Subject: Delivery robot for hotels

Hello,

We supply service equipment to hotel chains and want to add a self-driving delivery robot with two closed cabins. Staff load it, type the room numbers on a touch screen and send it off. It takes the lift and hands each guest only their own goods. We expect to sell 3,000 a year. It is a middle-priced product: hotels compare it with wages, so cost matters, but a robot stuck in a lift costs us the customer.

Each cabin carries 10 kg, both at once, and takes a box 280 mm wide, 360 deep and 200 high. In one of them a 280 mm bottle should stand upright. Opening a cabin must not make the robot reach further into the corridor, and no moving door may press on a hand with more than 80 N.

It shares lifts with guests, so keep it within 470 mm wide, 550 deep and 1,100 high. It must turn round inside a 650 mm circle and weigh no more than 65 kg empty. It travels at 1.5 m/s and, fully loaded on a level floor, stops from that speed within 0.8 m. It has to cross 15 mm sills and 30 mm lift gaps, climb 10 degree ramps, and stand on them with the power off.

A charge should last an 8 hour shift. Our dock gives 29.2 V at up to 5 A through two sprung contacts on the robot's centre line at the rear, 68 mm (minus) and 90 mm (plus) above the floor.

It works indoors only; IP20 is enough. We need a red emergency stop on the front, acting as a category 1 stop to IEC 60204-1. The hotel's own technician should be able to change a fuse without lifting or tipping the robot.

Please propose a design. How it is made, and by whom, is up to you.

Kind regards

## Design

**1. What the brief loads it with**

I design for 58 kg empty and 20 kg of cargo.
- On a 10 degree ramp, 78 × 9.81 × sin 10° = 133 N pulls it downhill.
- Each cabin floor takes 100 N.
- A 15 mm sill is the hardest case for small wheels, so it shapes the running gear.

**2. Cabins one above the other**

Side by side, two 280 mm boxes need 560 mm of a permitted 470. One behind the other, they need 720 of 550. So the cabins are stacked on a low base that holds drive and battery. The robot is 428 wide and 497 deep over its contact strip, and 1,000 high.

The drive wheels stand at mid-length. With corners of radius 80 and the contact strip round them, the robot then turns inside 591 mm. An axle 150 mm further back would need about 850 mm.

**3. Doors that pass each other**

Hinged doors would swing into the corridor. Each door instead slides over the other cabin: the upper one 280 mm down, the lower one 240 mm up. Their outer faces lie 16 mm apart, which leaves 13 mm between the skins for the upper door's steel band. Only one cabin can be fully open at a time, which suits one guest at a time.

The price is a wall 69 mm above the upper cabin's floor when its door is open. Above it, 248 mm stays clear; the lower cabin has 225 mm. Both pass the box. The bottle goes in tilted and stands in the upper cabin, at least 310 mm high.

One worm gear motor per door lies between the cabins and drives a belt on each side, so the door cannot skew. A pulley turn moves 60 mm, so 100 rpm gives 100 mm/s. The motor's 0.65 N m on a 9.55 mm radius would give 68 N before losses; the current limit holds it to 40 N. The upper door weighs an estimated 25 N, so it presses down with about 65 N. The worm locks itself and holds the door shut without a latch.

**4. Grip on a sill**

Fixed wheels would let the drive tyres hang when a castor climbs. Sprung drive wheels press with a set force while the weight varies from 58 to 78 kg. I put each drive wheel and the castor ahead of it on a rocker.
- The trailing castor touches 136 mm ahead of the axle and the pivot lies 76 mm ahead, so 60/136 = 44 % of the pivot's load reaches the tyre, on top of the hub motor's weight. It grows with the cargo.
- A 15 mm sill tilts the rocker by atan(15/136) = 6.3 degrees. Rubber rings allow 7 up and 8 down.
- Front castors are 100 mm across. At this sill they need a push of 1.02 times their load; 75 mm wheels would need 1.33. The rear castors are 75 mm, but carry only about a quarter of the weight.
- If hard braking puts the whole loaded weight on the rockers, the 16 mm steel pivot shaft carries half of it a side, 383 N, 47 mm from its post: 18,000 N mm / 402 mm³ = 45 MPa.

**5. Wheels, brakes and the red button**

Bought 165 mm hub motors avoid a separate gearbox and wheel bearings. At 174 rpm they run 1.5 m/s. Two at 7 N m push with 14 / 0.0825 = 170 N, against 133 N on the ramp. Their spring brakes, 6 N m each, hold 145 N without power.

The driver brakes with 5.5 N m a wheel: 133 N, or 1.7 m/s², which stops 78 kg in 0.66 m and 0.9 s. More torque risks lifting the rear castors. One contact of the stop button starts this braking; the other cuts drive and door power 1.2 s later.

Down a full ramp 133 N would only balance the pull, so there the robot crawls and the driver brakes with 6 N m a wheel, 145 N. The map slows the robot to 0.1 m/s before the slope begins, as a tilt sensor alone would notice too late. The sensor, meant for the base board but not in the model yet, is to hold it to that speed, from which it stops in 78 × 0.1² / (2 × 12) = 0.03 m.

**6. A lidar that sees past the tower**

The lidar looks through a gap of at least 24 mm between base and tower. Its view covers 270 degrees, so the neck and all four tower spacers stand in the blind quarter behind it. A depth camera behind the dark door fascia sees what is higher or lower. A contact strip on the front skirt, backed by the chassis pan's nose, feels what they miss. It is 10 mm thick and switches within 3 mm; it stands out 7 mm straight ahead and 4 mm past the base's widest part. A 5 mm strip would stand out only 2 mm ahead, and round the front corners the shell might touch an obstacle first.

**7. Energy and dock**

A 25.6 V, 20 Ah pack holds 512 Wh: 8.5 hours at an estimated mean of 60 W. It sits low between the wheels. The dock refills it in about 4 hours. Two nickel-plated brass strips, 12 mm high, let the dock's contacts miss by 6 mm up or down.

**8. A frame within the mass limit**

Deck, floor plate and side plates are 4 mm aluminium, about 8 kg together. In steel they would weigh 23 kg and bring the robot to 73 kg. Steel stays in the chassis pan, in the parts that carry castors, and where sheet is thin and bent.

Lower cargo rests on foam, floor plate, spacers, deck and posts. Upper cargo rests on the divider close to its side flanges, and goes down through side plates and uprights.

**9. How the pieces are made at 3,000 a year**

- Covers, doors and liners: injection moulded ABS, 3 mm thick; the cap and screen panel are PC-ABS. Thermoforming would leave the many screw bosses to be glued on. Moulding asks for draft: 1 degree, or 0.6 on deep faces that should look level.
- More than 20 different sheet parts: laser cut, and bent where needed. Press tools for so many shapes would be slow to repay and costly to change.
- Round posts and spacers: turned. Wheel carriers: sawn from bar and milled. Uprights: sawn from a 20 × 20 extrusion.
- Bought: hub motors, castors, door motors, rails, belts, battery, computer, driver, sensors and screen.

**10. Cables**

Power and data rise behind the lidar, then up the back plate. Hub leads have slack for the rockers. Each base shell has one plugged harness with a long loop, so it can be unplugged while the shell stands off.

**11. Order of assembly**

1. Build the rockers on their shaft; set them on the pan with posts and rubber rings.
2. Add board shelf, castor bridge and boards; close with the deck.
3. Build the tower aside: side plates, divider, door motors, belts, floor, roof, cabin frame.
4. Bolt it on with four M8 screws; fit liners, back plate and cables.
5. Hang the lower door, then the upper; fit head and skins.
6. Lift the battery in from below; slide on the base shells.

For service, the rear shell comes off on two screws from behind and bares the fuses and battery plugs. Battery removal is done from below, and the computer needs the tower off: both are workshop jobs.

**12. Check against the brief**

The model that follows still lacks the changes called for below, among them twin-wheel front castors, a wider base, a higher stop button and covers for the boards; it can't be released without them.

- Size 428 × 497 × 1,000 of 470 × 550 × 1,100, turning circle 591 of 650 mm: met. With the base 460 wide, as called for below, the robot grows to 468 mm over its contact strip, of the permitted 470, and the circle to 2 × (√(147² + 165²) + 87) = 616 mm.
- Mass, 58 kg by design: to be tested.
- 10 kg a cabin, box and bottle: sizes met; load to be tested.
- No reach into the corridor: met.
- Own goods only: one door a cabin; how guests identify themselves and the robot calls lifts must still be worked out.
- Door force about 65 N: to be tested.
- Speed: 1.50 m/s at 174 rpm, without reserve; the motor's speed on a low battery must be confirmed. Stop in 0.66 m on the level, with 0.09 s left for reaction: to be tested, as braking shifts load to the front castors and the tyres then need a friction of about 0.55.
- Ramp: the motors suffice. The brakes' 145 N hold 85 kg loaded, 7 above the estimate, so the wider robot's mass must be worked out. The tyres bear an estimated 37 % of the weight, 283 N, so climbing needs a friction of about 0.47. Standing nose down needs more, since the brakes then shift load from the tyres to the front castors: to be tested.
- Sill: to be tested; from a standstill the drive tyres need a friction of √(82.5² − 67.5²) / 67.5 = 0.70, so slippery floors will need a run-up, its speed still to be worked out. Gap: rolling straight across, the smallest castors dip 3 mm, but a front castor, 24 mm wide, could drop in if the robot turns on the gap: not met. It must become a twin-wheel castor of 100 mm, broader than the gap over both wheels; its swivel room must be worked out and the crossing tested.
- 8 hours: 8.5 calculated with a new pack, to be tested. Aged to 80 %, it lasts 6.8: not met; it needs 600 Wh, or charging during the shift if the buyer agrees.
- Dock: contact positions met; charging to be tested. Category 1 stop: circuit planned, to be tested. Its button is 165 mm above the floor; ISO 13850 advises 600 to 1,700, so it must move up to the head's front, which is only about 23 mm high and must be made taller to hold it. IP20: not met, as openings over 12.5 mm round the wheels lead to bare boards; these need covers.
- Fuse access: met.
- Volume: processes chosen for 3,000 a year. Cost: not costed, which must be done before release.

Weak spots I can't accept as they are:
- The narrow footprint tips easily. Empty, a sideways push of about 87 N at 930 mm is enough, as each rocker shares its load between the tyre, 170 mm out, and the castor, 123 mm out. From behind it nods on to its front skids at an estimated 44 N. The wheels and castors must stand at least 20 mm further out on each side, under a base 460 mm wide: 569 × (143 + 20) / 930 = 100 N. Whether that bears a leaning guest or child must be tested, from behind too; the added mass eats into the braking reserve below.
- Braking leaves only 145 − 133 = 12 N to spare down a full ramp, even at a crawl. Each kilogram that the changes above add takes 9.81 × sin 10° = 1.7 N of those 12 N, so whether torque and grip always leave a reserve, and the rear castors stay down, must be tested fully loaded.

design.py (build123d, millimetres) builds the pieces and their assembly, and ends with product, the parts list, where each made piece names the folder of its shop programs. Its other words: bodies: what moves as one, the first standing still; joins: how the copies of a body hold; joints: a tree, each at 0 in the pose drawn; holds_by: the pair that keeps a setting, or hand, or load; stops: copies that meet at the end of a range; couples: gears, screws, belts and cables; rolls: how it runs on the floor; order: each copy with the way it comes from, and how far; show: about six seconds of the product at work; along: threaded on before the wire is fixed; carries: the load of its use; yearly: how many are made in a year; spec: the ratings, loads, sizes and flows of such a product; drives: what moves each axis; tools: tool points with their payload; harnesses: wires and cables with their ends, holds and runs, cut to length. Part 1 of 4:

FILE: design.py
"""Hotel delivery robot: a differential-drive base under a tower with two cabins and two sliding doors.

Covers and frame plates are drawn about the robot's upright axis at their true height; small pieces about their own seat.
"""

import functools
import math

from build123d import *


# ---------------------------------------------------------------- outside
WIDTH, DEPTH, HEIGHT = 420, 490, 1000
TOWER_W = 414
CORNER_R = 80
WALL = 3
DRAFT = 1
LONG_DRAFT = 0.6  # on deep faces that must look level
SEAM = 1
FRONT, REAR, SIDE = -DEPTH / 2, DEPTH / 2, TOWER_W / 2
FLAT_X = SIDE - CORNER_R  # where the flat front runs into the corners

BASE_LOW, BASE_TOP, BASE_EDGE_R = 34, 230, 7  # at the split between the base shells
SKIRT_LOW, SKIRT_TOP, SKIRT_T = 25, 46, 2.5
BUMPER_H, BUMPER_T, BUMPER_END = 10, 10, -165  # contact strip on the front skirt: it stands out 7 ahead and 4 past the base's widest part, and switches within 3
BUMPER_SLOT = 5  # the strip's lead is laid into it from the skirt's lower edge
LIGHT_LOW, LIGHT_TOP, LIGHT_X, LIGHT_SLANT, LIGHT_TIP = 167, 191, 78, 15, -179
LENS_T, LENS_LEDGE = 1.5, 3
CREASE_X, CREASE_Z, CREASE_DEEP = 39, 106, 1.3
STOP_Z, DISH_D, DISH_FLOOR_D, DISH_DEEP = 165, 55, 42, 20
STOP_HOLE = 22.3  # IEC 60947-5-1
SONAR_Z, SONAR_PITCH, SONAR_D = 208, 26, 16
PORT_Z, PORT_L, PORT_H = 191, 22, 8
TAG_X, TAG_Z, TAG_L, TAG_H = 174, 56, 32, 11
LIDAR_Y, LIDAR_WELL = -165, 104
HATCH_W, HATCH_Y = 200, 230  # opening under the neck
CONTACT_W, CONTACT_H, CONTACT_Z, CONTACT_DEEP, CONTACT_T = 128, 80, 93, 6, 2.5
STRIP_L, STRIP_W, STRIP_T, STRIP_ZS, STUD_PITCH = 96, 12, 3, (68, 90), 60
SWITCH_Z, SWITCH_HOLE = 114, 20.2
FAN_Z, FAN, FAN_T, FAN_PITCH = 172, 50, 15, 40

GAP_TOP, TRAY_TOP, SILL_TOP, SILL_BEVEL = 254, 277.5, 290, 14
NECK_NOSE = -110  # the neck lies in the lidar's blind quarter
JAMB_Y, NOSE_Y, NOSE_R, FRAME_TOP = -172, -212, 50, 957
DOOR_EDGE_Y, DOOR_STEP, FINGER_GAP = -174.5, 16, 4
UPPER_LOW, UPPER_TRAVEL = 579, 280
LOWER_LOW, LOWER_TOP, LOWER_TRAVEL = 293, 586, 240
EDGE_H, EDGE_LAP, EDGE_LAP_T = 14, 8, 1.5  # the lower door's soft foot keeps its hard edge 17 off the sill
FASCIA_W, FASCIA_SIDE_H, FASCIA_H, FASCIA_T, FASCIA_SUNK = 286, 102, 120, 1.5, 0.8
BROW_Z, CAP_LOW, BROW_YS = 955.5, 942, (-205, -185)  # the seam under the cap steps down at the corners
CAP_TOP, CAP_SLOPE, CAP_BEVEL, CAP_KNEE, CAP_EDGE_R = 986, 1.6, 12, 960, 6
PANEL_W, PANEL_L, PANEL_R, PANEL_SEAT, PANEL_LEDGE = 280, 452, 12, 966, 17
SCREEN_TILT, RAMP_YS, SCREEN_Y, PANEL_FLANK = 7, (-128, 68), -36, 30
SCREEN_W, SCREEN_H, SCREEN_RIM = 217, 136, 3  # 10.1 inch, 16:10
MODULE_W, MODULE_H, MODULE_T = 236, 156, 11
READER_Y, READER_L, READER_W = -196, 26, 12
MIC_Y, MIC_RING, MIC_COUNT, HEAD_BOARD_Z, HEAD_BOARD_PITCH = 140, 70, 6, 984, (100, 76)
SKIN_LOW, SKIN_TOP, SKIN_SEAM_Y = TRAY_TOP + SEAM, CAP_LOW - SEAM / 2, 193
SKIN_MID, SKIN_SCREW_PITCH = (SKIN_LOW + SKIN_TOP) / 2, 280
EYE_W, EYE_H, EYE_T, EYE_TILT = 90, 25, 25, 30  # depth camera behind the fascia: it sees from 1 to 59 degrees down, the floor from 0.56 m on
EYE_WINDOW, EYE_WINDOW_Z = (128, 44), 924  # in the upper door, under the fascia
DOCK_X, DOCK_Y = 55, 211  # docking sensors
SPEAKER_X, SPEAKER_Z = 48, 730

# ---------------------------------------------------------------- cabins and tower frame
CABIN_D, CABIN_W, CABIN_R = 409, 320, 22
LOWER_CABIN, UPPER_CABIN = (302, 235), (606, 315)  # floor and height
CABIN_BACK = NOSE_Y + CABIN_D
CABIN_LIP = 8  # keeps the goods from rolling and sliding out
CABIN_FLARE = CABIN_D / 2 * math.tan(math.radians(LONG_DRAFT))
LINER_BOSS_X, LINER_BOSS_IN, CAMERA_DROP, CAMERA_D, CAMERA_PITCH = 88, 30, 85, 30, 46
FLOOR_Z, PLATE_T, SHEET_T, BRACKET_T = 278, 4, 1.5, 2
DIVIDER_Z, ROOF_Z = 597, 938  # top of the divider, underside of the roof
FLANGE_H, FLANGE_HOLE = 17, 10.5
FRAME_BOSS_X, FRAME_BOSS_Y = 105, -199
UPRIGHT, UPRIGHT_X, UPRIGHT_YS = 20, 180, (-68, 180)
PLATE_X = UPRIGHT_X - UPRIGHT / 2  # outer face of the side plates
BACK_Y, BACK_W = 208, 220
SPACERS = [(s * x, y) for x, y in ((120, -15), (140, 170)) for s in (-1, 1)]
SPACER_D, SPACER_FOOT_D = 18, 26
BRACE_Z, BRACE_H, BRACE_W, BRACE_T, BRACE_ARM = 500, 420, 40, 3, 30  # bridges the upper band's way, behind a side skin's front edge
BRACE_Y, BRACE_KNEE, BRACE_PITCH = -162, -104, 16

# ---------------------------------------------------------------- door gear
BAND_H, BAND_T, BAND_BOSS = 70, 3, 6  # a pull of 100 N at the upper door's top twists its band to 75 MPa
BAND_XS, BAND_PITCH, BAND_WINDOW = (-116, -88, 0, 88, 116), 54, (64, 36)
UPPER_BAND_Z, LOWER_BAND_Z = 640, 537
RAIL_H = 13  # miniature rail 12: rail's foot to carriage's top
LOWER_LEG_X, UPPER_LEG_X = PLATE_X + RAIL_H, 195  # inner faces of the bands' legs
SLOT_W = BAND_T + 3
LOWER_RAIL_Y, UPPER_RAIL_Y, UPPER_CARRIAGE_Z = -148, -18, 730
RAIL_PITCH, CARRIAGE_L, CARRIAGE_PITCH = 25, 45.4, 20
CLAMP_OFF, BELT_OFF, CLAMP_PITCH = 18, 38, 14  # the first two behind the rail
SHAFT_Z, BELT_SPAN, BELT_X, BELT_W = 567, 340, 179, 6
PULLEY_TEETH, BELT_PITCH = 30, 2  # GT2
PULLEY_R = PULLEY_TEETH * BELT_PITCH / (2 * math.pi)
CLAMP_LOW = SHAFT_Z + 31  # where each belt clamp ends its way down
EAR_REACH, EAR_LOW, EAR_TOP = 33, 11, 14  # the ear that covers a belt clamp: behind the rail, under and over the clamp's middle
CARRIER_W, CARRIER_KNEE, CARRIER_NUTS = 50, 692, (28, 44)
TENSIONER_OFF, TENSIONER_PITCH = 19, 26
TENSIONER_NOSE = 17  # its front corners are cut back, out of the upper belt clamp's way
BUFFER_D = 10
SHAFT_D, SHAFT_BODY_D, SHAFT_FLAT = 8, 10, 3  # bearing 688; the flat's distance from the axis
SHAFT_XS = (32.5, 58, 165, 190.5)  # inner end, the body's two shoulders, outer end; the coupling slides 13.5 back and frees the motor
BEARING_SEAT, JOURNAL_D = 15.99, SHAFT_D - 0.03  # bearings F688: a light press outside, a sliding fit inside
GEARBOX_W, COUPLING_X, COUPLING_D, COUPLING_L = 33, 32, 19, 25
GEARBOX_HOLES = [(y, z) for y in (-13, 35) for z in (-15, 15)]
SIDE_SCREW_ZS, DIVIDER_SCREW_YS = (FLOOR_Z + 9, 560, ROOF_Z - 9), (-132, -50, 70, 150)
PAD_L, PAD_W, PAD_T, PAD_R, PAD_X, PAD_YS = 260, 40, 7.5, 5, 116, (-70, 30)
RISER_Y, BACK_TAB_X = 221, 90
CABLE_HOLE, LEAD_HOLE = 30, 14
DOOR_BOARD, DOOR_BOARD_Z = (140, 80), 380

# ---------------------------------------------------------------- chassis
WHEEL_D, WHEEL_W, TRACK = 165, 45, 340
AXLE_Z, AXLE_D, AXLE_FLATS = WHEEL_D / 2, 15, 12
PAN_TOP, PAN_T, BRIDGE_TOP, DECK_Z = 35, 5, 100, 204  # DECK_Z: the deck's underside
DECK_TOP = DECK_Z + PLATE_T
CASTOR_X, CASTOR_Y, CASTOR_D, CASTOR_TRAIL, CASTOR_PITCH, CASTOR_ROOM = 125, 160, 75, 26, 46, 73
CASTOR_H = BRIDGE_TOP - PLATE_T
HOOD_TILT = 15  # the lip of a rear castor's hood stays 27 over the floor, clear of a sill
POST_D, POST_THREAD = 16, 14
SHORT_POSTS, DECK_POSTS = [(-36, 130), (36, 130), (0, 198)], [(-168, 175), (168, 175)]  # under and on the castor bridge
SHELF_POSTS, NOSE_POSTS = [(-30, -130), (30, -130), (0, -198)], [(-58, -203), (58, -203)]  # under and on the board shelf
SHELF_TOP, SHELF_W, SHELF_YS = (PAN_TOP + DECK_Z + PLATE_T) / 2, 172, (-213, -106)
# Each drive wheel and the castor ahead of it share a rocker, so that the drive wheels bear 37 % of the weight, whatever the load, and their
# torque unloads the castors. With 15 kg aboard, at a step of 15, these carry 195 N and take 200 N; the tyres, at 335 N, give 235 N.
ROCKER_X, ROCKER_UP, ROCKER_DOWN = 123, 7, 8  # degrees by which the castor may rise and fall
PIVOT_Y, PIVOT_Z, PIVOT_D, PIVOT_PLAY = -76, 105, 16, 0.04
BUSH_D, BUSH_L, BUSH_FLANGE = 18, 12, (24, 1)  # ISO 3547, in a bore H7
PIVOT_POST, PIVOT_POST_X, PIVOT_TUBE = (20, 25), 66, (22, 2.5)
BEAM_W, BEAM_H, BEAM_YS, BEAM_MITRE = 30, 45, (-91, 66), 20
BEAM_LOW = AXLE_Z - AXLE_FLATS / 2 + 0.5  # the clamp stays 0.5 clear of it, and so bears on the axle's flat
BEAM_TOP = BEAM_LOW + BEAM_H
PIVOT_END = ROCKER_X + BEAM_W / 2 + BUSH_FLANGE[1] + 0.5  # 0.5 of end play
PIVOT_TUBE_L = ROCKER_X - BEAM_W / 2 - BUSH_FLANGE[1] - PIVOT_POST_X - PIVOT_POST[0] / 2
CLAMP_SCREWS, CLAMP_HOLE, AXLE_CLAMP = 30, 6.6, (46, 25, 8)
ARM_W, ARM_T, ARM_PAD, ARM_END, ARM_SCREW_YS = 42, 8, 62, -20, (-56, -34)
FRONT_CASTOR_D, FRONT_CASTOR_W, FRONT_CASTOR_TRAIL = 100, 24, 24
GUIDE_Y, GUIDE_D, GUIDE_HOLE, BUMP_STOP_D, BUMP_STOP_H = 46, 12, 22, 30, 25  # the rocker's tail swings round a post between two rubber rings
GUIDE_HOLE_Y = GUIDE_Y + 1  # the hole draws toward the pivot as it swings
WASHERS = {8: (24, 8.4, 2), 12: (37, 13, 3)}  # ISO 7093: outside, bore, thickness
GUIDE_SHOULDER = round(BEAM_TOP + (GUIDE_Y + BUMP_STOP_D / 2 - PIVOT_Y) * math.tan(math.radians(ROCKER_DOWN)) + 0.15 + BUMP_STOP_H + WASHERS[12][2], 1)
SKID_D, SKID_H, SKIDS = 25, 12, [(-32, -216), (32, -216)]  # they clear a step of 15, and meet the floor when the body pitches by ROCKER_UP
PAN_LOW = PAN_TOP - PAN_T
PAN_NOSE_W, PAN_NOSE_Y = 190, FRONT + WALL + SKIRT_T + 0.2  # the nose backs the skirt behind the contact strip
LEAD_NOTCH, KEY_NOTCH = 28, 11  # in the nose: for the strip's lead, and for the front shell's screws and their key
BATTERY, BATTERY_PLAY, BATTERY_STRAP_W, BATTERY_STRAP_Y, BATTERY_SCREW_X = (150, 150, 136), 1, 24, 38, 87
BATTERY_PAD, BATTERY_Y, BATTERY_Z = (130, 130, 3), 18, PAN_LOW + 2  # behind the pivot shaft; the straps squeeze the pad by a third
TRAY_SCREW_PITCH = (210, 90)
DRIVER, DRIVER_PITCH = (124, 97, 31), (138, 76)
COMPUTER, COMPUTER_Y, COMPUTER_PITCH = (130, 110, 40), 90, (144, 60)
LIDAR_SCREWS = [(-30, LIDAR_Y - 18), (30, LIDAR_Y - 18), (0, LIDAR_Y + 35)]
BOARD_T, BOARD_R, BOARD_HOLE, BOARD_EDGE, STANDOFF_H = 1.6, 3, 3.2, 5, 8
VOLTS = 25.6
BASE_BOARD, BASE_BOARD_Y, POWER_BOARD, POWER_BOARD_Y = (160, 80), -150, (190, 80), 156
LIGHT_BOARD, LIGHT_BOARD_RISE = (76, 38), 11  # its middle lies this far above the screws
HEAD_BOARD = tuple(pitch + 2 * BOARD_EDGE for pitch in HEAD_BOARD_PITCH)

# ---------------------------------------------------------------- screw bosses: outside, pilot
SMALL_BOSS, LARGE_BOSS, INSERT_BOSS = (6.4, 2.3), (7.6, 2.8), (8.6, 5)
INSERT_L = 8

UP, DOWN, LEFT, RIGHT, FORE, AFT = (0, 0, 1), (0, 0, -1), (-1, 0, 0), (1, 0, 0), (0, -1, 0), (0, 1, 0)
BOTH = (-1, 1)
SIDES = {-1: "left", 1: "right"}
ON = (Align.CENTER, Align.CENTER, Align.MIN)
UNDER = (Align.CENTER, Align.CENTER, Align.MAX)


def tan(degrees):
    return math.tan(math.radians(degrees))


def facing(x, y, z, way=UP, row=None):
    """A plane through a point that looks along way; its x is row, else the robot's x, or y on the side faces."""
    return Plane((x, y, z), x_dir=row or (AFT if way[0] else RIGHT), z_dir=way)


def seat(x, y, z, way=UP):
    return facing(x, y, z, way).location


def grid(across, along):
    return [(i * across / 2, j * along / 2) for i in BOTH for j in BOTH]


def ramp(y):
    """Height of the screen's ramp."""
    return HEIGHT - (RAMP_YS[1] - y) * tan(SCREEN_TILT)


HALF_TURN = Rot(0, 0, 180)
SCREEN_PLACE = Pos(0, SCREEN_Y, ramp(SCREEN_Y)) * Rot(SCREEN_TILT, 0, 0)

# ---------------------------------------------------------------- seats of the screws in the mouldings
LIGHT_BOARD_X, LIGHT_BOARD_Y, LIGHT_BOSS_Z, LIGHT_BOARD_PITCH = 126, -224, 158, 64
LIGHT_SEATS = [seat(s * LIGHT_BOARD_X + k * LIGHT_BOARD_PITCH / 2, LIGHT_BOARD_Y, LIGHT_BOSS_Z, AFT) for s in BOTH for k in BOTH]
SONAR_Y, SONAR_SCREWS = -232, 58
SONAR_SEATS = [seat(s * SONAR_SCREWS / 2, SONAR_Y, SONAR_Z, AFT) for s in BOTH]
SHELL_NUT_X, SHELL_NUT_Y, SHELL_EAR, SHELL_WELL = 76, -234, 20, 2.5
REAR_SHELL_SEATS = [seat(s * (SHELL_NUT_X + 6), REAR - SHELL_WELL, BRIDGE_TOP - 20, AFT) for s in BOTH]
FAN_Y = 233
FAN_SEATS = [seat(x, FAN_Y, FAN_Z + z, FORE) for x, z in grid(FAN_PITCH, FAN_PITCH)]
CONTACT_SCREWS = grid(CONTACT_W - 14, CONTACT_H - 14)
CONTACT_SEATS = [seat(x, REAR - CONTACT_DEEP, CONTACT_Z + z, AFT) for x, z in CONTACT_SCREWS]
TRAY_SEATS = [seat(s * x, y, FLOOR_Z - PLATE_T) for x, y in ((140, -150), (188, 0)) for s in BOTH]
SILL_SEATS = [seat(x, -223, FLOOR_Z, DOWN) for x in (-120, 0, 120)]
FRAME_SEATS = [seat(s * FRAME_BOSS_X, FRAME_BOSS_Y, z, AFT) for z in (FLOOR_Z + FLANGE_HOLE, DIVIDER_Z - FLANGE_HOLE, ROOF_Z + FLANGE_HOLE) for s in BOTH]
CAP_SCREW_X, CAP_SCREW_YS = 190, (-150, 130)
CAP_SEATS = [seat(s * CAP_SCREW_X, y, ROOF_Z + SHEET_T, DOWN) for y in CAP_SCREW_YS for s in BOTH]
CAP_SLOT_L, CAP_SLOT_W = 6, 4.5  # in the roof; all four point at their middle, so that the cap stays centred however much it shrinks
PANEL_SEATS = [seat(s * (PANEL_W / 2 - 9), y, PANEL_SEAT, DOWN) for y in (-205, 205) for s in BOTH]
HEAD_BOARD_SEATS = [seat(x, MIC_Y + y, HEAD_BOARD_Z, DOWN) for x, y in grid(*HEAD_BOARD_PITCH)]
READER_Z, READER_SCREWS = 969, 46
READER_SEATS = [seat(s * READER_SCREWS / 2, READER_Y, READER_Z, DOWN) for s in BOTH]
STRAP_X, STRAP_TAB = 85, 16
STRAP_KNEES = [(SCREEN_PLACE * Pos(0, s * (MODULE_H / 2 + 3), -WALL - MODULE_T)).position for s in BOTH]
STRAP_SEATS = [seat(x, knee.Y + s * 10, knee.Z, DOWN) for x in (-STRAP_X, STRAP_X) for s, knee in zip(BOTH, STRAP_KNEES)]
SKIN_SEATS = [seat(s * UPRIGHT_X, SKIN_SEAM_Y, SKIN_MID + k * SKIN_SCREW_PITCH, AFT) for s in BOTH for k in (-1, 0, 1)]


def band_seats(inset, z):
    return [seat(x, FRONT + inset + WALL + BAND_BOSS, z + k * BAND_PITCH / 2, AFT) for x in BAND_XS for k in BOTH]


def liner_seats(cabin):
    floor, height = cabin
    return [seat(s * LINER_BOSS_X, BACK_Y, z, AFT) for s in BOTH for z in (floor + LINER_BOSS_IN, floor + height - LINER_BOSS_IN)]


def camera_seats(cabin):
    return [seat(s * CAMERA_PITCH / 2, BACK_Y, sum(cabin) - CAMERA_DROP, AFT) for s in BOTH]


# ---------------------------------------------------------------- seats of the screws in the frame
ENDS = (Location(), HALF_TURN)  # the front's lights repeat at the rear
GUIDES, PIVOT_POSTS = [(s * ROCKER_X, GUIDE_Y) for s in BOTH], [(s * PIVOT_POST_X, PIVOT_Y) for s in BOTH]
FRONT_CASTORS, CASTORS = [(s * ROCKER_X, -CASTOR_Y) for s in BOTH], [(s * CASTOR_X, CASTOR_Y) for s in BOTH]
PAN_SEATS = [seat(x, y, PAN_LOW, DOWN) for x, y in GUIDES + PIVOT_POSTS + SHORT_POSTS + SHELF_POSTS]
DECK_SEATS = [seat(x, y, DECK_TOP) for x, y in GUIDES + PIVOT_POSTS + DECK_POSTS + NOSE_POSTS]
CASTOR_SEATS = [seat(x + i, y + j, BRIDGE_TOP) for x, y in CASTORS for i, j in grid(CASTOR_PITCH, CASTOR_PITCH)]
SHELL_SEATS = [seat(s * SHELL_NUT_X, SHELL_NUT_Y, SHELF_TOP - PLATE_T, DOWN) for s in BOTH]
STRAP_SCREWS, BATTERY_TRAY_SCREWS = grid(2 * BATTERY_SCREW_X, 2 * BATTERY_STRAP_Y), grid(*TRAY_SCREW_PITCH)
BATTERY_SEATS, BATTERY_TRAY_SEATS = ([seat(x, BATTERY_Y + y, PAN_LOW - BRACKET_T, DOWN) for x, y in screws] for screws in (STRAP_SCREWS, BATTERY_TRAY_SCREWS))
DRIVER_SEATS = [seat(x, y, DECK_Z - 4, DOWN) for x, y in grid(*DRIVER_PITCH)]
COMPUTER_SEATS = [seat(x, COMPUTER_Y + y, DECK_TOP + 4) for x, y in grid(*COMPUTER_PITCH)]
LIDAR_SEATS = [seat(x, y, DECK_Z, DOWN) for x, y in LIDAR_SCREWS]
RANGER_X, RANGER_PITCH = 194, 26
RANGER_SEATS = [seat(x, y, DECK_TOP) for x, y in grid(2 * RANGER_X, RANGER_PITCH)]
CLIFF_X, CLIFF_Y, CLIFF_H = 115, -207, 12  # each looks down just ahead of a front castor
RANGER_SEATS += [seat(s * x + k * RANGER_PITCH / 2, y, DECK_TOP) for x, y in ((CLIFF_X, CLIFF_Y), (DOCK_X, DOCK_Y)) for s in BOTH for k in BOTH]
UPRIGHTS = [(s * UPRIGHT_X, y) for s in BOTH for y in UPRIGHT_YS]
ANGLE_SEATS = [seat(s * 60, FRAME_BOSS_Y + 12, FLOOR_Z + SHEET_T) for s in BOTH]
BACK_TABS = [(s * BACK_TAB_X, BACK_Y + 13) for s in BOTH]
MOTOR_YS = (LOWER_RAIL_Y + BELT_OFF, UPPER_RAIL_Y + BELT_OFF)
BRACKET_HOLES = [(GEARBOX_W / 2 + 14, y) for y in (-8, 30)]
BRACKET_SEATS = [seat(x, motor + y, DIVIDER_Z) for motor in MOTOR_YS for x, y in BRACKET_HOLES]
BACK_FACE = BACK_Y + SHEET_T
SPEAKER_PITCH, EYE_PITCH = 62, 45
SPEAKER_SEATS = [seat(s * SPEAKER_X + k * SPEAKER_PITCH / 2, BACK_FACE, SPEAKER_Z, AFT) for s in BOTH for k in BOTH]
EYE_KNEE = Pos(0, FRAME_BOSS_Y, ROOF_Z + SHEET_T) * Rot(90 + EYE_TILT, 0, 0)  # of the camera's bracket
EYE_PLACE = EYE_KNEE * Pos(0, 11)
EYE_SEATS = [EYE_PLACE * seat(s * EYE_PITCH / 2, 0, -SHEET_T, DOWN) for s in BOTH]
EYE_FOOT_SEATS = [seat(s * 12, FRAME_BOSS_Y + 18, ROOF_Z + 2 * SHEET_T) for s in BOTH]
DOOR_BOARD_PLACE = Plane((0, BACK_Y + STANDOFF_H, DOOR_BOARD_Z), x_dir=LEFT, z_dir=AFT).location
BASE_BOARD_PLACE, POWER_BOARD_PLACE = Pos(0, BASE_BOARD_Y, SHELF_TOP + STANDOFF_H), Pos(0, POWER_BOARD_Y, BRIDGE_TOP + STANDOFF_H)

# rail, carriage when shut, travel to open, belt clamp when shut
DOORS = {"lower": (LOWER_RAIL_Y, LOWER_BAND_Z, LOWER_TRAVEL, CLAMP_LOW), "upper": (UPPER_RAIL_Y, UPPER_CARRIAGE_Z, -UPPER_TRAVEL, CLAMP_LOW + UPPER_TRAVEL)}
# the screw of each end sensor on the right side plate (y, z), and whether its lead goes up or down
END_SENSORS = {"lower shut": (LOWER_RAIL_Y + 19, 494, -1), "lower open": (LOWER_RAIL_Y, 859, 1), "upper shut": (UPPER_RAIL_Y - 19, 899, 1), "upper open": (UPPER_RAIL_Y - 19, 407, -1)}


def side_seat(s, x, y, z):
    """A seat in the right (s = 1) or left side wall that looks outward."""
    return seat(s * x, y, z, (s, 0, 0))


def brace_seats(s):
    return [side_seat(s, PLATE_X + UPRIGHT + BRACE_T, UPRIGHT_YS[0], BRACE_Z + arm + k) for arm, k in grid(BRACE_H - BRACE_ARM, BRACE_PITCH)]


def board_holes(size):
    return grid(size[0] - 2 * BOARD_EDGE, size[1] - 2 * BOARD_EDGE)


POWER_BOARD_HOLES = board_holes(POWER_BOARD) + [(-22, 19), (23, 35)]  # the last two bear the push on the rear plugs


def rail_holes(travel):
    count = int((abs(travel) + CARRIAGE_L - 20) / RAIL_PITCH) + 1
    return [(k - (count - 1) / 2) * RAIL_PITCH for k in range(count)]


def rail_screws(door):
    y, z, travel, _ = DOORS[door]
    return [(y, z + travel / 2 + along) for along in rail_holes(travel)[::2]]


def buffers(door):
    """At the shut end, then at the open end."""
    y, z, travel, _ = DOORS[door]
    reach = math.copysign((CARRIAGE_L + BUFFER_D) / 2, travel)
    return [(y, z - reach), (y, z + travel + reach)]


def tensioner_screws(door):
    return [(DOORS[door][0] + BELT_OFF + TENSIONER_OFF, SHAFT_Z + BELT_SPAN + s * TENSIONER_PITCH / 2) for s in BOTH]


# ================================================================ features that many pieces share
def prism(plane, corners, depth, radius=0, taper=0):
    with BuildPart() as solid:
        with BuildSketch(plane) as section:
            with BuildLine():
                Polyline(*corners, close=True)
            make_face()
            if radius:
                fillet(section.vertices(), radius)
        extrude(amount=depth, dir=plane.z_dir, taper=taper)
    return solid.part


def pad(plane, width, height, depth, radius=0, taper=0):
    with BuildPart() as solid:
        with BuildSketch():
            if 2 * radius >= min(width, height):
                SlotOverall(max(width, height), min(width, height), rotation=90 * (height > width))
            elif radius:
                RectangleRounded(width, height, radius)
            else:
                Rectangle(width, height)
        extrude(amount=depth, taper=taper)
    return plane.location * solid.part


def block(xs, ys, zs):
    """A box between two values on each axis."""
    return Solid.make_box(*(abs(b - a) for a, b in (xs, ys, zs)), Plane((min(xs), min(ys), min(zs))))


def column(inset, z0, z1, taper=0):
    """The tower's plan, set in by inset at z0 and narrowing toward z1."""
    return pad(facing(0, 0, z0, UP if z1 > z0 else DOWN), TOWER_W - 2 * inset, DEPTH - 2 * inset, abs(z1 - z0), CORNER_R - inset, taper)


def ahead_of(y):
    return block((-WIDTH, WIDTH), (-DEPTH, y), (0, 2 * HEIGHT))


def across(corners):
    """A side view (y, z) drawn through the whole width."""
    return prism(Plane.YZ.offset(-WIDTH), corners, 2 * WIDTH)


def bosses(seats, size, length, deep, within=None):
    """Adds drafted screw bosses that reach from their seats back to a wall, and cores their pilots."""
    outside, pilot = size
    posts = [place * Pos(0, 0, -length) * Solid.make_cone(outside / 2 + length * tan(DRAFT), outside / 2, length) for place in seats]
    add([post & within for post in posts] if within else posts)
    with Locations(*seats):
        Cone(pilot / 2 - deep * tan(LONG_DRAFT), pilot / 2, deep, align=UNDER, mode=Mode.SUBTRACT)


def holes(seats, d, deep):
    """Cuts plain holes from their seats inward."""
    with Locations(*seats):
        Cylinder(d / 2, deep, align=UNDER, mode=Mode.SUBTRACT)


def through(seats, d, reach=6):
    """Cuts holes through a sheet that lies on either side of the seats."""
    with Locations(*seats):
        Cylinder(d / 2, 2 * reach, mode=Mode.SUBTRACT)


# ================================================================ base covers
@functools.cache
def base_body(inset=0):
    """The front half of the base, running on past the split and the lower edge."""
    half, past = WIDTH / 2 - inset, 60
    nose = half - (REAR - inset) * tan(DRAFT)
    with BuildPart() as body:
        with BuildSketch(Plane.XY.offset(-past)) as plan:
            Polygon((-nose, FRONT + inset), (nose, FRONT + inset), (half + past * tan(DRAFT), past), (-half - past * tan(DRAFT), past), align=None)
            fillet(plan.vertices().group_by(Axis.Y)[0], CORNER_R - inset)
        extrude(amount=BASE_TOP + 2 * past)
        split(bisect_by=Plane((0, 0, BASE_TOP - inset), z_dir=(0, -tan(LONG_DRAFT), 1)), keep=Keep.BOTTOM)
        fillet(body.faces().sort_by(Axis.Z)[-1].edges().sort_by(Axis.Y)[:-1], BASE_EDGE_R - inset)
    return body.part


@functools.cache
def light_window(margin):
    """The right light's outline, slanted at both ends, drawn through the corner."""
    low, top = LIGHT_LOW + margin, LIGHT_TOP - margin
    lean = LIGHT_SLANT * (top - low) / (LIGHT_TOP - LIGHT_LOW)
    inner, tip = LIGHT_X + 2 * margin, LIGHT_TIP - 3 * margin
    with BuildPart() as window:
        add(prism(Plane.XZ, [(inner, low), (WIDTH, low), (WIDTH, top), (inner + lean, top)], DEPTH, radius=2))
        add(across([(-DEPTH, 0), (tip - lean - 4, 0), (tip - lean - 4, low), (tip, top - 3), (tip, BASE_TOP), (-DEPTH, BASE_TOP)]), mode=Mode.INTERSECT)
    return window.part


def base_hem():
    """All that lies under the base's lower edge."""
    return across([(-DEPTH, BASE_LOW + DEPTH * tan(LONG_DRAFT)), (DEPTH, BASE_LOW - DEPTH * tan(LONG_DRAFT)), (DEPTH, -DEPTH), (-DEPTH, -DEPTH)])


def stop_dish(grow=0):
    return seat(0, FRONT, STOP_Z, AFT) * Solid.make_cone(DISH_D / 2 + grow, DISH_FLOOR_D / 2 + grow, DISH_DEEP + grow)


def contact_recess(grow=0):
    return pad(facing(0, REAR, CONTACT_Z, FORE), CONTACT_W + 1 + 2 * grow, CONTACT_H + 1 + 2 * grow, CONTACT_DEEP + grow, 6.5 + grow, 2)


@functools.cache
def base_shell():
    """What the front and rear shells share: wall, lens seats, light bosses and side ports."""
    with BuildPart() as shell:
        add(base_body() & ahead_of(-SEAM / 2))
        add([base_body(WALL), base_hem()], mode=Mode.SUBTRACT)
        for cut in (light_window(0) - base_body(LENS_T), light_window(LENS_LEDGE)):
            add([cut, cut.mirror(Plane.YZ)], mode=Mode.SUBTRACT)
        add(pad(facing(-WIDTH, 0, PORT_Z, RIGHT), PORT_L + 0.6, PORT_H + 0.6, 2 * WIDTH, PORT_H), mode=Mode.SUBTRACT)
        bosses(LIGHT_SEATS, SMALL_BOSS, 21, 9, base_body(2))
    return shell.part


def top_slot(x, width, y, radius):
    """A notch in a base shell's top, open to the split so that the shell slides on."""
    start, flare = -math.copysign(LIDAR_WELL, y), (abs(y) + LIDAR_WELL) * tan(LONG_DRAFT)
    corners = [(x - width / 2, y), (x + width / 2, y), (x + width / 2 + flare, start), (x - width / 2 - flare, start)]
    return prism(Plane.XY.offset(BASE_TOP - 8), corners, 10, radius)


def lap(s, inner, outer, reach):
    """The half-wall lap at the split between the base shells."""
    return pad(facing(s * (WIDTH - inner - outer) / 2, -SEAM / 2, 112, AFT), inner - outer, 120 + reach, reach, taper=DRAFT)


def make_front_shell():
    with BuildPart() as shell:
        add(base_shell())
        add([top_slot(0, LIDAR_WELL, LIDAR_Y - LIDAR_WELL / 2, LIDAR_WELL / 2), top_slot(0, 2 * SPACERS[1][0] + SPACER_D + 1, SPACERS[1][1] - 10, 9)], mode=Mode.SUBTRACT)
        add([lap(s, WALL, 1.6, 4) for s in BOTH])
        add(stop_dish(WALL))
        add(stop_dish(), mode=Mode.SUBTRACT)
        fillet(shell.edges().filter_by(GeomType.CIRCLE).filter_by(lambda e: abs(e.radius - DISH_D / 2) < 0.01), 2)
        through([seat(0, FRONT + DISH_DEEP, STOP_Z, FORE)], STOP_HOLE)
        through([seat(s * SONAR_PITCH / 2, FRONT, SONAR_Z, FORE) for s in BOTH], SONAR_D + 0.5)
        # the cheeks fall away from a V-shaped crease that carries on the slant of the lights
        top = LIGHT_LOW - 1
        tips = [(LIGHT_X, FRONT, top), (LIGHT_X + 2, FRONT + CREASE_DEEP, top - 1), (CREASE_X, FRONT, CREASE_Z), (FLAT_X, FRONT, top)]
        cheek = Solid(Shell([Face(Wire.make_polygon(tips[:k] + tips[k + 1:])) for k in range(4)])).fix()
        add([cheek, cheek.mirror(Plane.YZ)], mode=Mode.SUBTRACT)
        bosses(SONAR_SEATS, SMALL_BOSS, 11, 9)
        for s in BOTH:  # pockets for M4 nuts, over the ears of the board shelf
            x = s * SHELL_NUT_X
            add(pad(facing(x, FRONT + 2, SHELF_TOP + 4.15, AFT), 11.6, 8.4, 15, taper=LONG_DRAFT))
            add(pad(facing(x, FRONT + 17, SHELF_TOP + 4.2, FORE), 7.4, 3.6, 10.2, taper=LONG_DRAFT), mode=Mode.SUBTRACT)
            add(pad(facing(x, FRONT + 17, SHELF_TOP + 1, FORE), 4.6, 4, 8.4, taper=LONG_DRAFT), mode=Mode.SUBTRACT)
    return shell.part


def shell_wells(grow=0):
    """The wells in which the heads of the rear shell's screws lie, grown toward the inside."""
    return [place * Pos(0, 0, -grow) * Solid.make_cone(4.6 + grow * 0.7, 5.2 + grow * 0.7, SHELL_WELL + grow / 2) for place in REAR_SHELL_SEATS]


def make_rear_shell():
    with BuildPart() as shell:
        add(HALF_TURN * base_shell())
        add([top_slot(0, HATCH_W, HATCH_Y, 20), top_slot(0, 2 * SPACERS[3][0] + SPACER_D + 1, SPACERS[3][1] + 10, 9)], mode=Mode.SUBTRACT)
        add([lap(s, WALL + 1, 1.45, 4.5) for s in BOTH], mode=Mode.SUBTRACT)
        add(contact_recess(WALL))
        add(contact_recess(), mode=Mode.SUBTRACT)
        add(pad(facing(0, REAR, CONTACT_Z, FORE), CONTACT_W - 36, CONTACT_H - 12, 12, 4), mode=Mode.SUBTRACT)
        with Locations(*CONTACT_SEATS):
            Cone(SMALL_BOSS[0] / 2, SMALL_BOSS[0] / 2 + 0.2, 9, align=UNDER)
            Cone(SMALL_BOSS[1] / 2, SMALL_BOSS[1] / 2 - 0.1, 9, align=UNDER, mode=Mode.SUBTRACT)
        for z in range(-18, 19, 6):  # grille of the fan
            add(pad(facing(0, REAR, FAN_Z + z, FORE), 2 * math.sqrt(23**2 - z**2), 3, WALL, 1.5), mode=Mode.SUBTRACT)
        bosses(FAN_SEATS, SMALL_BOSS, 10, 9)
        add(shell_wells(WALL))
        add(shell_wells(), mode=Mode.SUBTRACT)
        through(REAR_SHELL_SEATS, 4.5)
        add([pad(facing(s * DOCK_X, REAR, PORT_Z, FORE), PORT_L + 1, PORT_H + 1, WALL, PORT_H) for s in BOTH], mode=Mode.SUBTRACT)
    return shell.part


def make_right_lens():
    with BuildPart() as lens:
        add(light_window(0.2))
        add(base_body(), mode=Mode.INTERSECT)
        add(base_body(LENS_T), mode=Mode.SUBTRACT)
    return lens.part


def make_left_lens():
    with BuildPart() as lens:
        add(make_right_lens())
        mirror(about=Plane.YZ, mode=Mode.REPLACE)
    return lens.part


def make_skirt():
    """Half of the skirt, bonded inside a base shell's lower edge; the front one is the rigid bed of the contact strip."""
    with BuildPart() as skirt:
        add(base_body(WALL) & block((-WIDTH, WIDTH), (-DEPTH, -SEAM / 2), (SKIRT_LOW, SKIRT_TOP)))
        add(base_body(WALL + SKIRT_T), mode=Mode.SUBTRACT)
        add(pad(facing(0, FRONT, SKIRT_LOW, AFT), BUMPER_SLOT, BUMPER_H + BUMPER_SLOT, 2 * WALL, BUMPER_SLOT), mode=Mode.SUBTRACT)
    return skirt.part


def make_tag():
    with BuildPart() as tag:
        add(pad(facing(TAG_X, 0, TAG_Z, FORE), TAG_L, TAG_H, DEPTH, 3))
        add(base_body(-1), mode=Mode.INTERSECT)
        add(base_body(), mode=Mode.SUBTRACT)
    return tag.part


# ================================================================ tower covers
@functools.cache
def tray_body(inset=0):
    """The tray under the tower with its V-shaped neck, which closes the gap behind the lidar."""
    nose, apex = NECK_NOSE + inset, LIDAR_Y + inset * math.sqrt(2)
    gap = [(-WIDTH, -DEPTH), (WIDTH, -DEPTH), (WIDTH, WIDTH + apex), (nose - apex, nose), (apex - nose, nose), (-WIDTH, WIDTH + apex)]
    with BuildPart() as body:
        add(column(inset, TRAY_TOP, BASE_TOP - 5, DRAFT))
        split(bisect_by=Plane.XY.offset(BASE_TOP + SEAM / 2 + inset))  # level, so that both base shells slide out under it
        add(prism(facing(0, 0, GAP_TOP + inset, DOWN), [(x, -y) for x, y in gap], 40, 30 - inset, -DRAFT), mode=Mode.SUBTRACT)
    return body.part


def make_tray():
    with BuildPart() as tray:
        add(tray_body())
        add(tray_body(WALL), mode=Mode.SUBTRACT)
        add(pad(facing(0, (HATCH_Y - 40) / 2, BASE_TOP - 5), HATCH_W, HATCH_Y + 40, 15, 20), mode=Mode.SUBTRACT)
        through([seat(x, y, BASE_TOP) for x, y in SPACERS], SPACER_D + 1)
        bosses(TRAY_SEATS, LARGE_BOSS, 18, 16)
    return tray.part


def nose(inset, z0, z1):
    """The plan of the cabin frame, which stands out between the jambs behind the doors."""
    return pad(facing(0, 0, z0), 2 * (FLAT_X + NOSE_R - inset), -2 * (NOSE_Y + inset), z1 - z0, NOSE_R - inset)


@functools.cache
def sill_body(inset=0):
    knee = SKIN_LOW + 2
    lean = math.degrees(math.atan2(SILL_BEVEL, SILL_TOP - knee))
    with BuildPart() as body:
        add(column(2 * inset, knee, SILL_TOP - inset, lean))
        add(column(2 * inset, knee, SKIN_LOW - inset))
        add(ahead_of(JAMB_Y - SEAM / 2 + inset), mode=Mode.INTERSECT)
    return body.part


def make_sill():
    with BuildPart() as sill:
        add(sill_body())
        add([sill_body(WALL), nose(-SEAM / 2, GAP_TOP, LOWER_LOW)], mode=Mode.SUBTRACT)
        bosses(SILL_SEATS, LARGE_BOSS, 10, 9.5)
    return sill.part


def make_cabin_frame():
    """The rim of both cabins, with a jamb at each side through whose slots the doors are carried."""
    low = FLOOR_Z + SEAM / 2
    with BuildPart() as frame:
        add(nose(0, low, FRAME_TOP) & ahead_of(JAMB_Y + WALL))
        add(block((-SIDE, SIDE), (JAMB_Y, JAMB_Y + WALL), (SKIN_LOW, SKIN_TOP)))
        add(nose(WALL, 0, HEIGHT), mode=Mode.SUBTRACT)
        for s in BOTH:
            for x in (SIDE, SIDE - WALL - 0.15):  # two lips make a groove for the side skin's tongue
                lip = [(s * x, JAMB_Y + WALL), (s * (x - 0.1), JAMB_Y + 8), (s * (x - 1.3), JAMB_Y + 8), (s * (x - 1.4), JAMB_Y + WALL)]
                add(prism(Plane.XY.offset(SKIN_LOW), lip, SKIN_TOP - SKIN_LOW))
            for x, z, travel in ((UPPER_LEG_X, UPPER_BAND_Z, -UPPER_TRAVEL), (LOWER_LEG_X, LOWER_BAND_Z, LOWER_TRAVEL)):
                middle = facing(s * (x + BAND_T / 2), JAMB_Y, z + travel / 2, AFT)
                add(pad(middle, SLOT_W, abs(travel) + BAND_H + 6, WALL, 2), mode=Mode.SUBTRACT)
        for floor, height in (LOWER_CABIN, UPPER_CABIN):
            mouth, z = height + 2 * CABIN_FLARE, floor + height / 2
            add(pad(facing(0, NOSE_Y, z + CABIN_LIP / 2, AFT), CABIN_W + 2 * CABIN_FLARE, mouth - CABIN_LIP, 30, CABIN_R, DRAFT), mode=Mode.SUBTRACT)
            for s in BOTH:  # ledges that carry the liner's mouth
                add(pad(facing(0, NOSE_Y + WALL, z + s * (mouth / 2 + WALL + 1), AFT), 180, 1.8, 6, taper=DRAFT))
        bosses(FRAME_SEATS, LARGE_BOSS, 11, 10)
        add(pad(facing(0, NOSE_Y, FRAME_TOP, AFT), EYE_W + 4, 2 * EYE_H + 5, WALL, 10), mode=Mode.SUBTRACT)  # for the depth camera
    return frame.part


def under_cap(gap):
    """All that lies under the seam of the cap, raised by gap."""
    return across([(-DEPTH, 0), (DEPTH, 0), (DEPTH, CAP_LOW + gap), (BROW_YS[1], CAP_LOW + gap), (BROW_YS[0], BROW_Z + gap), (-DEPTH, BROW_Z + gap)])


def door_panel(inset, low, top, band_z, rib_zs):
    with BuildPart() as door:
        add(column(inset, low, top) & ahead_of(DOOR_EDGE_Y))
        add(column(inset + WALL, low, top), mode=Mode.SUBTRACT)
        inside = FRONT + inset + WALL
        bosses(band_seats(inset, band_z), SMALL_BOSS, BAND_BOSS + 1, BAND_BOSS + 1.1)
        for z in rib_zs:  # stiffening ribs
            add(pad(facing(0, inside, z, AFT), 2 * FLAT_X - 4, 1.6, 5, taper=DRAFT))
        for x in BAND_XS[1:-1]:
            add(pad(facing(x, inside, (rib_zs[0] + rib_zs[-1]) / 2, AFT), 1.6, rib_zs[-1] - rib_zs[0], 5, taper=DRAFT))
    return door.part


def fascia_outline(grow=0):
    half, top = FASCIA_W / 2 + grow, BROW_Z - SEAM / 2
    with BuildPart() as solid:
        with BuildSketch(Plane.XZ):
            with BuildLine():
                low = top - FASCIA_SIDE_H - grow
                Polyline((-half, low), (-half, top + grow), (half, top + grow), (half, low))
                ThreePointArc((half, low), (0, top - FASCIA_H - grow), (-half, low))
            make_face()
        extrude(amount=DEPTH, dir=FORE)
    return solid.part


def make_upper_door():
    with BuildPart() as door:
        add(door_panel(0, UPPER_LOW, BROW_Z, UPPER_BAND_Z, (682, 790, 897)))
        guard = pad(facing(0, FRONT + 2, UPPER_LOW + 1.5, AFT), 2 * WIDTH, 2.6, DOOR_EDGE_Y - FRONT - 2, taper=LONG_DRAFT)
        add((guard & column(2, 0, HEIGHT)) - column(DOOR_STEP - FINGER_GAP, 0, HEIGHT))  # a lip keeps fingers from between the doors
        add(under_cap(-SEAM / 2), mode=Mode.INTERSECT)
        add(fascia_outline(0.2) - column(FASCIA_SUNK, 0, HEIGHT), mode=Mode.SUBTRACT)
        add(pad(facing(0, FRONT, EYE_WINDOW_Z, AFT), *EYE_WINDOW, WALL, 8), mode=Mode.SUBTRACT)
    return door.part


def make_lower_door():
    return door_panel(DOOR_STEP, LOWER_LOW + EDGE_H, LOWER_TOP, LOWER_BAND_Z, (320, 400, 480))


def make_door_edge():
    """The lower door's soft foot, flush with its face and bonded inside it."""
    top = LOWER_LOW + EDGE_H
    with BuildPart() as edge:
        add([column(DOOR_STEP, LOWER_LOW, top), column(DOOR_STEP + WALL, top, top + EDGE_LAP)])
        add([column(DOOR_STEP + WALL + EDGE_LAP_T, 0, HEIGHT), column(DOOR_STEP + WALL, 0, top - WALL)], mode=Mode.SUBTRACT)
        add(ahead_of(DOOR_EDGE_Y), mode=Mode.INTERSECT)
    return edge.part


def make_fascia():
    with BuildPart() as fascia:
        add(fascia_outline())
        add(column(FASCIA_SUNK - FASCIA_T, 0, HEIGHT), mode=Mode.INTERSECT)
        add(column(FASCIA_SUNK, 0, HEIGHT), mode=Mode.SUBTRACT)
    return fascia.part


def make_side_skin():
    """The right skin, about its middle height; turned over, it is the left one."""
    half, back = (SKIN_TOP - SKIN_LOW) / 2, UPRIGHT_YS[1] + UPRIGHT / 2
    with BuildPart() as skin:
        tip, front, lean = PLATE_X + 2, JAMB_Y + WALL + 0.5, 0.2  # the return flange behind the upright leans for draft
        plan = prism(Plane.XY.offset(-half), [(tip, front), (SIDE + 1, front), (SIDE + 1, SKIN_SEAM_Y - 2 * lean), (tip, SKIN_SEAM_Y)], 2 * half)
        room = prism(Plane.XY.offset(-half), [(PLATE_X, FRONT), (SIDE, FRONT), (SIDE, back - lean), (PLATE_X, back + lean)], 2 * half)
        add(column(0, -half, half) & plan)
        add(column(WALL, -half, half) & room, mode=Mode.SUBTRACT)
        add(block((SIDE - 1.55, WIDTH), (FRONT, JAMB_Y + 8.5), (-half, half)), mode=Mode.SUBTRACT)  # the tongue
        for z in (-SKIN_SCREW_PITCH, 0, SKIN_SCREW_PITCH):  # open slots for the rear screws
            add(pad(facing(PLATE_X, back - 2, z, AFT), 25, 4.6, 6, 2.3), mode=Mode.SUBTRACT)
        inside = SIDE - WALL
        for z in (8 - half, half - 8):  # deep ribs that bear on the front upright
            add(pad(facing(inside, sum(UPRIGHT_YS) / 2 - 12, z, LEFT), 244, 1.8, inside - PLATE_X - UPRIGHT, taper=LONG_DRAFT))
        for z in range(-200, 201, 100):  # stiffening ribs behind the door gear
            add(pad(facing(inside, 105, z, LEFT), 116, 1.6, 6, taper=DRAFT))
        add(pad(facing(inside, 48, 0, LEFT), 1.6, 2 * half - 16, 6, taper=DRAFT))
        posts = [seat(PLATE_X, 48, z, LEFT) for z in range(-150, 151, 100)]  # they bear on the side plate
        bosses(posts, (14, 11.8), inside - PLATE_X + 1, inside - PLATE_X)
    return skin.part


def screw_wells(grow):
    """The wells round the rear skin's screws: their bore, grown toward the inside."""
    return [place * Pos(0, 0, WALL - grow) * Solid.make_cone(4.6 + grow * 0.7, 5.6 + grow * 0.7, 50) for place in SKIN_SEATS]

def make_rear_skin():
    with BuildPart() as skin:
        add(column(0, SKIN_LOW, SKIN_TOP))
        add([column(WALL, 0, HEIGHT), ahead_of(SKIN_SEAM_Y + SEAM)], mode=Mode.SUBTRACT)
        add([well & column(2, 0, HEIGHT) for well in screw_wells(WALL)])
        add(screw_wells(0), mode=Mode.SUBTRACT)
        through(SKIN_SEATS, 4.5)
        add([pad(facing(s * SPEAKER_X, REAR, SPEAKER_Z + z, FORE), 44, 2.5, WALL, 2) for s in BOTH for z in range(-12, 13, 6)], mode=Mode.SUBTRACT)
        for s in BOTH:
            add(pad(facing(s * (FLAT_X - 5), REAR - WALL, SKIN_MID, FORE), 1.6, SKIN_TOP - SKIN_LOW - 50, 6, taper=DRAFT))
    return skin.part


def liner_body(cabin, grow):
    floor, height = cabin
    more = 2 * (CABIN_FLARE + grow)
    return pad(facing(0, NOSE_Y, floor + height / 2, AFT), CABIN_W + more, height + more, CABIN_D + grow, CABIN_R + grow, LONG_DRAFT)


def liner(cabin):
    with BuildPart() as tub:
        add(liner_body(cabin, WALL))
        add([liner_body(cabin, 0), ahead_of(JAMB_Y) - nose(WALL + 0.1, 0, HEIGHT)], mode=Mode.SUBTRACT)
        bosses(liner_seats(cabin), LARGE_BOSS, 9, 9)
        with Locations(seat(0, BACK_Y, cabin[0] + cabin[1] / 2, AFT)):  # the stub of the sprue bears on the back plate
            Cone(3.2, 3, 9, align=UNDER)
        bosses(camera_seats(cabin), SMALL_BOSS, 9, 8)
        through([seat(0, CABIN_BACK, sum(cabin) - CAMERA_DROP, AFT)], CAMERA_D + 0.5)
    return tub.part


def make_lower_liner():
    return liner(LOWER_CABIN)


def make_upper_liner():
    return liner(UPPER_CABIN)


# ================================================================ head covers
@functools.cache
def cap_body(inset=0):
    with BuildPart() as body:
        low = CAP_LOW - 10
        add(column(inset - (CAP_KNEE - low) * tan(DRAFT) / 2, low, CAP_KNEE, DRAFT))
        extrude(body.faces().sort_by(Axis.Z)[-1], amount=HEIGHT - CAP_KNEE, taper=CAP_BEVEL)
        split(bisect_by=Plane((0, 0, CAP_TOP - inset), z_dir=(0, -tan(CAP_SLOPE), 1)), keep=Keep.BOTTOM)
        fillet(body.faces().sort_by(Axis.Z)[-1].edges(), CAP_EDGE_R - inset)
    return body.part


def panel_well(grow=0):
    more = 2 * (SEAM + grow)
    return pad(facing(0, 0, HEIGHT, DOWN), PANEL_W + more, PANEL_L + more, HEIGHT - PANEL_SEAT + grow, PANEL_R + more / 2, DRAFT)


def make_cap():
    with BuildPart() as cap:
        add(cap_body())
        add([cap_body(WALL) - panel_well(WALL), panel_well(), under_cap(SEAM / 2)], mode=Mode.SUBTRACT)
        add(pad(facing(0, 0, PANEL_SEAT, DOWN), PANEL_W - 2 * PANEL_LEDGE, PANEL_L - PANEL_LEDGE, WALL, 8), mode=Mode.SUBTRACT)
        through(PANEL_SEATS, 3.4, WALL)
        for place in CAP_SEATS:  # cored up to the wall
            room = CAP_TOP + place.position.Y * tan(CAP_SLOPE) - WALL - place.position.Z
            bosses([place], INSERT_BOSS, room + 1, room)
        holes(CAP_SEATS, INSERT_BOSS[1], INSERT_L)
    return cap.part


@functools.cache
def panel_body(inset=0):
    """The screen's panel: it dips from the cap's front, climbs the ramp, and falls back to the cap's rear."""
    end = PANEL_L / 2 + 3
    crown = [(-end, CAP_TOP - end * tan(CAP_SLOPE)), *((y, ramp(y)) for y in RAMP_YS), (end, CAP_TOP + end * tan(CAP_SLOPE))]
    with BuildPart() as body:
        with BuildSketch(Plane.YZ) as side:
            Polygon((-end, CAP_LOW), (end, CAP_LOW), *((y, z - inset) for y, z in crown[::-1]), align=None)
            fillet([v for v in side.vertices() if abs(v.X) < end - 1], 130)
        extrude(amount=PANEL_W, both=True)
        add(pad(facing(0, 0, PANEL_SEAT - inset), PANEL_W - 2 * inset, PANEL_L - 2 * inset, 50, PANEL_R - inset, DRAFT), mode=Mode.INTERSECT)
        eaves = Plane((0, 0, CAP_TOP - 1.5 - 1.15 * inset), x_dir=RIGHT, z_dir=(0, -1, -tan(CAP_SLOPE))).offset(-DEPTH)
        half, rise = PANEL_W / 2, tan(PANEL_FLANK)
        add(prism(eaves, [(-2 * half, -half * rise), (2 * half, -half * rise), (0, half * rise)], 2 * DEPTH), mode=Mode.INTERSECT)  # its flanks slope down to the cap
    return body.part


MICS = [seat(MIC_RING / 2 * math.cos(a), MIC_Y + MIC_RING / 2 * math.sin(a), HEAD_BOARD_Z, DOWN) for a in (2 * math.pi * k / MIC_COUNT for k in range(MIC_COUNT))]


def make_screen_panel():
    with BuildPart() as panel:
        add(panel_body())
        add(panel_body(WALL), mode=Mode.SUBTRACT)
        add(pad(facing(0, SCREEN_Y, CAP_LOW), SCREEN_W + 2 * SCREEN_RIM + 0.6, SCREEN_H + 2 * SCREEN_RIM + 0.4, 80, 3), mode=Mode.SUBTRACT)
        add(pad(facing(0, READER_Y, CAP_LOW), READER_L + 0.5, READER_W + 0.5, 80, READER_W), mode=Mode.SUBTRACT)
        bosses(PANEL_SEATS + STRAP_SEATS, SMALL_BOSS, 30, 9, panel_body(2.7))
        bosses(HEAD_BOARD_SEATS + READER_SEATS, SMALL_BOSS, 30, 7.2, panel_body(2))
        bosses(MICS, (5.5, 2), 30, 20, panel_body(2))  # sound ducts of the microphones
    return panel.part


# ================================================================ sheet metal
def folded(plane, corners, t, width, radius=None):
    """A bent strip, centred on plane: one face follows corners, and the metal lies to their left."""
    radius = radius or t
    points = [Vector(*corner) for corner in corners]
    ways = [(b - a).normalized() for a, b in zip(points, points[1:])]
    lefts = [Vector(-way.Y, way.X) for way in ways]
    others = [p + (a + b) * (t / (1 + a.dot(b))) for p, a, b in zip(points, lefts[:1] + lefts, lefts + lefts[-1:])]
    with BuildPart() as strip:
        with BuildSketch() as section:
            with BuildLine():
                Polyline(*points, *others[::-1], close=True)
            make_face()
            for k, (a, b) in enumerate(zip(ways, ways[1:]), 1):
                inner, outer = (others[k], points[k]) if a.cross(b).Z > 0 else (points[k], others[k])
                fillet(section.vertices().sort_by_distance(inner)[0], radius)
                fillet(section.vertices().sort_by_distance(outer)[0], radius + t)
        extrude(amount=width / 2, both=True)
    return plane.location * strip.part


def on_level(points, z):
    return [seat(x, y, z) for x, y in points]


def make_pan():
    with BuildPart() as pan:
        with BuildSketch(Plane.XY.offset(PAN_TOP)) as plan:
            Rectangle(TRACK - WHEEL_W - 11, 2 * CASTOR_Y)
            Rectangle(2 * (CASTOR_X - CASTOR_ROOM), DEPTH - 30)
            with Locations((0, PAN_NOSE_Y)):
                Rectangle(PAN_NOSE_W, -PAN_NOSE_Y, align=(Align.CENTER, Align.MIN))
                Circle(LEAD_NOTCH / 2, mode=Mode.SUBTRACT)
                with GridLocations(2 * SHELL_NUT_X, 0, 2, 1):
                    SlotCenterToCenter(2 * (SHELL_NUT_Y - PAN_NOSE_Y), KEY_NOTCH, rotation=90, mode=Mode.SUBTRACT)
            with Locations(*CASTORS):
                Circle(CASTOR_ROOM, mode=Mode.SUBTRACT)
            with Locations(*[(x, y + 5) for x, y in FRONT_CASTORS]):  # they swing back as they fall
                Circle(FRONT_CASTOR_D / 2 + FRONT_CASTOR_TRAIL + 6, mode=Mode.SUBTRACT)
            fillet([v for v in plan.vertices() if abs(v.X) > CASTOR_X or v.Y > CASTOR_Y + 1], 8)
            fillet([v for v in plan.vertices() if v.Y < -CASTOR_Y - 1], 3)
            with Locations((0, BATTERY_Y)):  # the battery comes in from below
                RectangleRounded(BATTERY[0] + 8, BATTERY[1] + 8, 7, mode=Mode.SUBTRACT)
                RectangleRounded(2 * BATTERY_SCREW_X + 18, 2 * BATTERY_STRAP_Y + BATTERY_STRAP_W + 6, 4, mode=Mode.SUBTRACT)
        extrude(amount=-PAN_T)
        through(PAN_SEATS, 6.6)
        through(BATTERY_TRAY_SEATS, 4, 9)
        through(on_level(SKIDS, PAN_TOP), 6)
        through(on_level(grid(2 * ROCKER_X, CLAMP_SCREWS), PAN_TOP), 12)  # for the key and the screws of the axle clamps
    return pan.part


def make_castor_bridge():
    """It carries the rear castors and the power board; the rear shell is screwed to its two ears."""
    front, back, ear = 112, 208, REAR - SHELL_WELL - WALL
    with BuildPart() as bridge:
        add(pad(facing(0, (front + back) / 2, CASTOR_H), 360, back - front, PLATE_T, 6))
        for place in REAR_SHELL_SEATS:
            add(folded(Plane.YZ.offset(place.position.X), [(ear, place.position.Z - 9), (ear, BRIDGE_TOP), (back, BRIDGE_TOP)], PLATE_T, SHELL_EAR))
        through(on_level(SHORT_POSTS + DECK_POSTS, BRIDGE_TOP), 6.6)
        through(CASTOR_SEATS, 5.5)
        through(REAR_SHELL_SEATS, 5.4, 9)
        through([seat(x, POWER_BOARD_Y + y, BRIDGE_TOP) for x, y in POWER_BOARD_HOLES], 3)
    return bridge.part


def make_board_shelf():
    """It carries the base board; the front shell is screwed to its two ears."""
    (front, back), tip, ear = SHELF_YS, SHELL_NUT_Y - 6.5, SHELF_W / 2 - SHELL_EAR
    half = [(SHELF_W / 2, back), (SHELF_W / 2, tip), (ear, tip), (ear, front)]
    with BuildPart() as shelf:
        add(prism(Plane.XY.offset(SHELF_TOP - PLATE_T), half + [(-x, y) for x, y in half[::-1]], PLATE_T, 6))
        through(on_level(SHELF_POSTS + NOSE_POSTS, SHELF_TOP), 6.6)
        through(SHELL_SEATS, 4.5)
        through([seat(x, BASE_BOARD_Y + y, SHELF_TOP) for x, y in board_holes(BASE_BOARD)], 3)
    return shelf.part


def make_castor_arm():
    """The front half of a rocker, about the drive wheel's axle."""
    front, back = -CASTOR_Y - ARM_PAD / 2, -CASTOR_Y + ARM_PAD / 2
    half = [(ARM_PAD / 2, front), (ARM_PAD / 2, back), (ARM_W / 2, back + ARM_PAD / 2), (ARM_W / 2, ARM_END)]
    with BuildPart() as arm:
        add(prism(Plane.XY, half + [(-x, y) for x, y in half[::-1]], ARM_T, 6))
        holes([seat(0, y, ARM_T) for y in ARM_SCREW_YS], 8.4, ARM_T)
        holes([seat(x, y - CASTOR_Y, ARM_T) for x, y in grid(CASTOR_PITCH, CASTOR_PITCH)], 5, ARM_T)
    return arm.part


DECK_WAYS = [(37, -85), (-15, 190), (80, 180)]  # cable holes
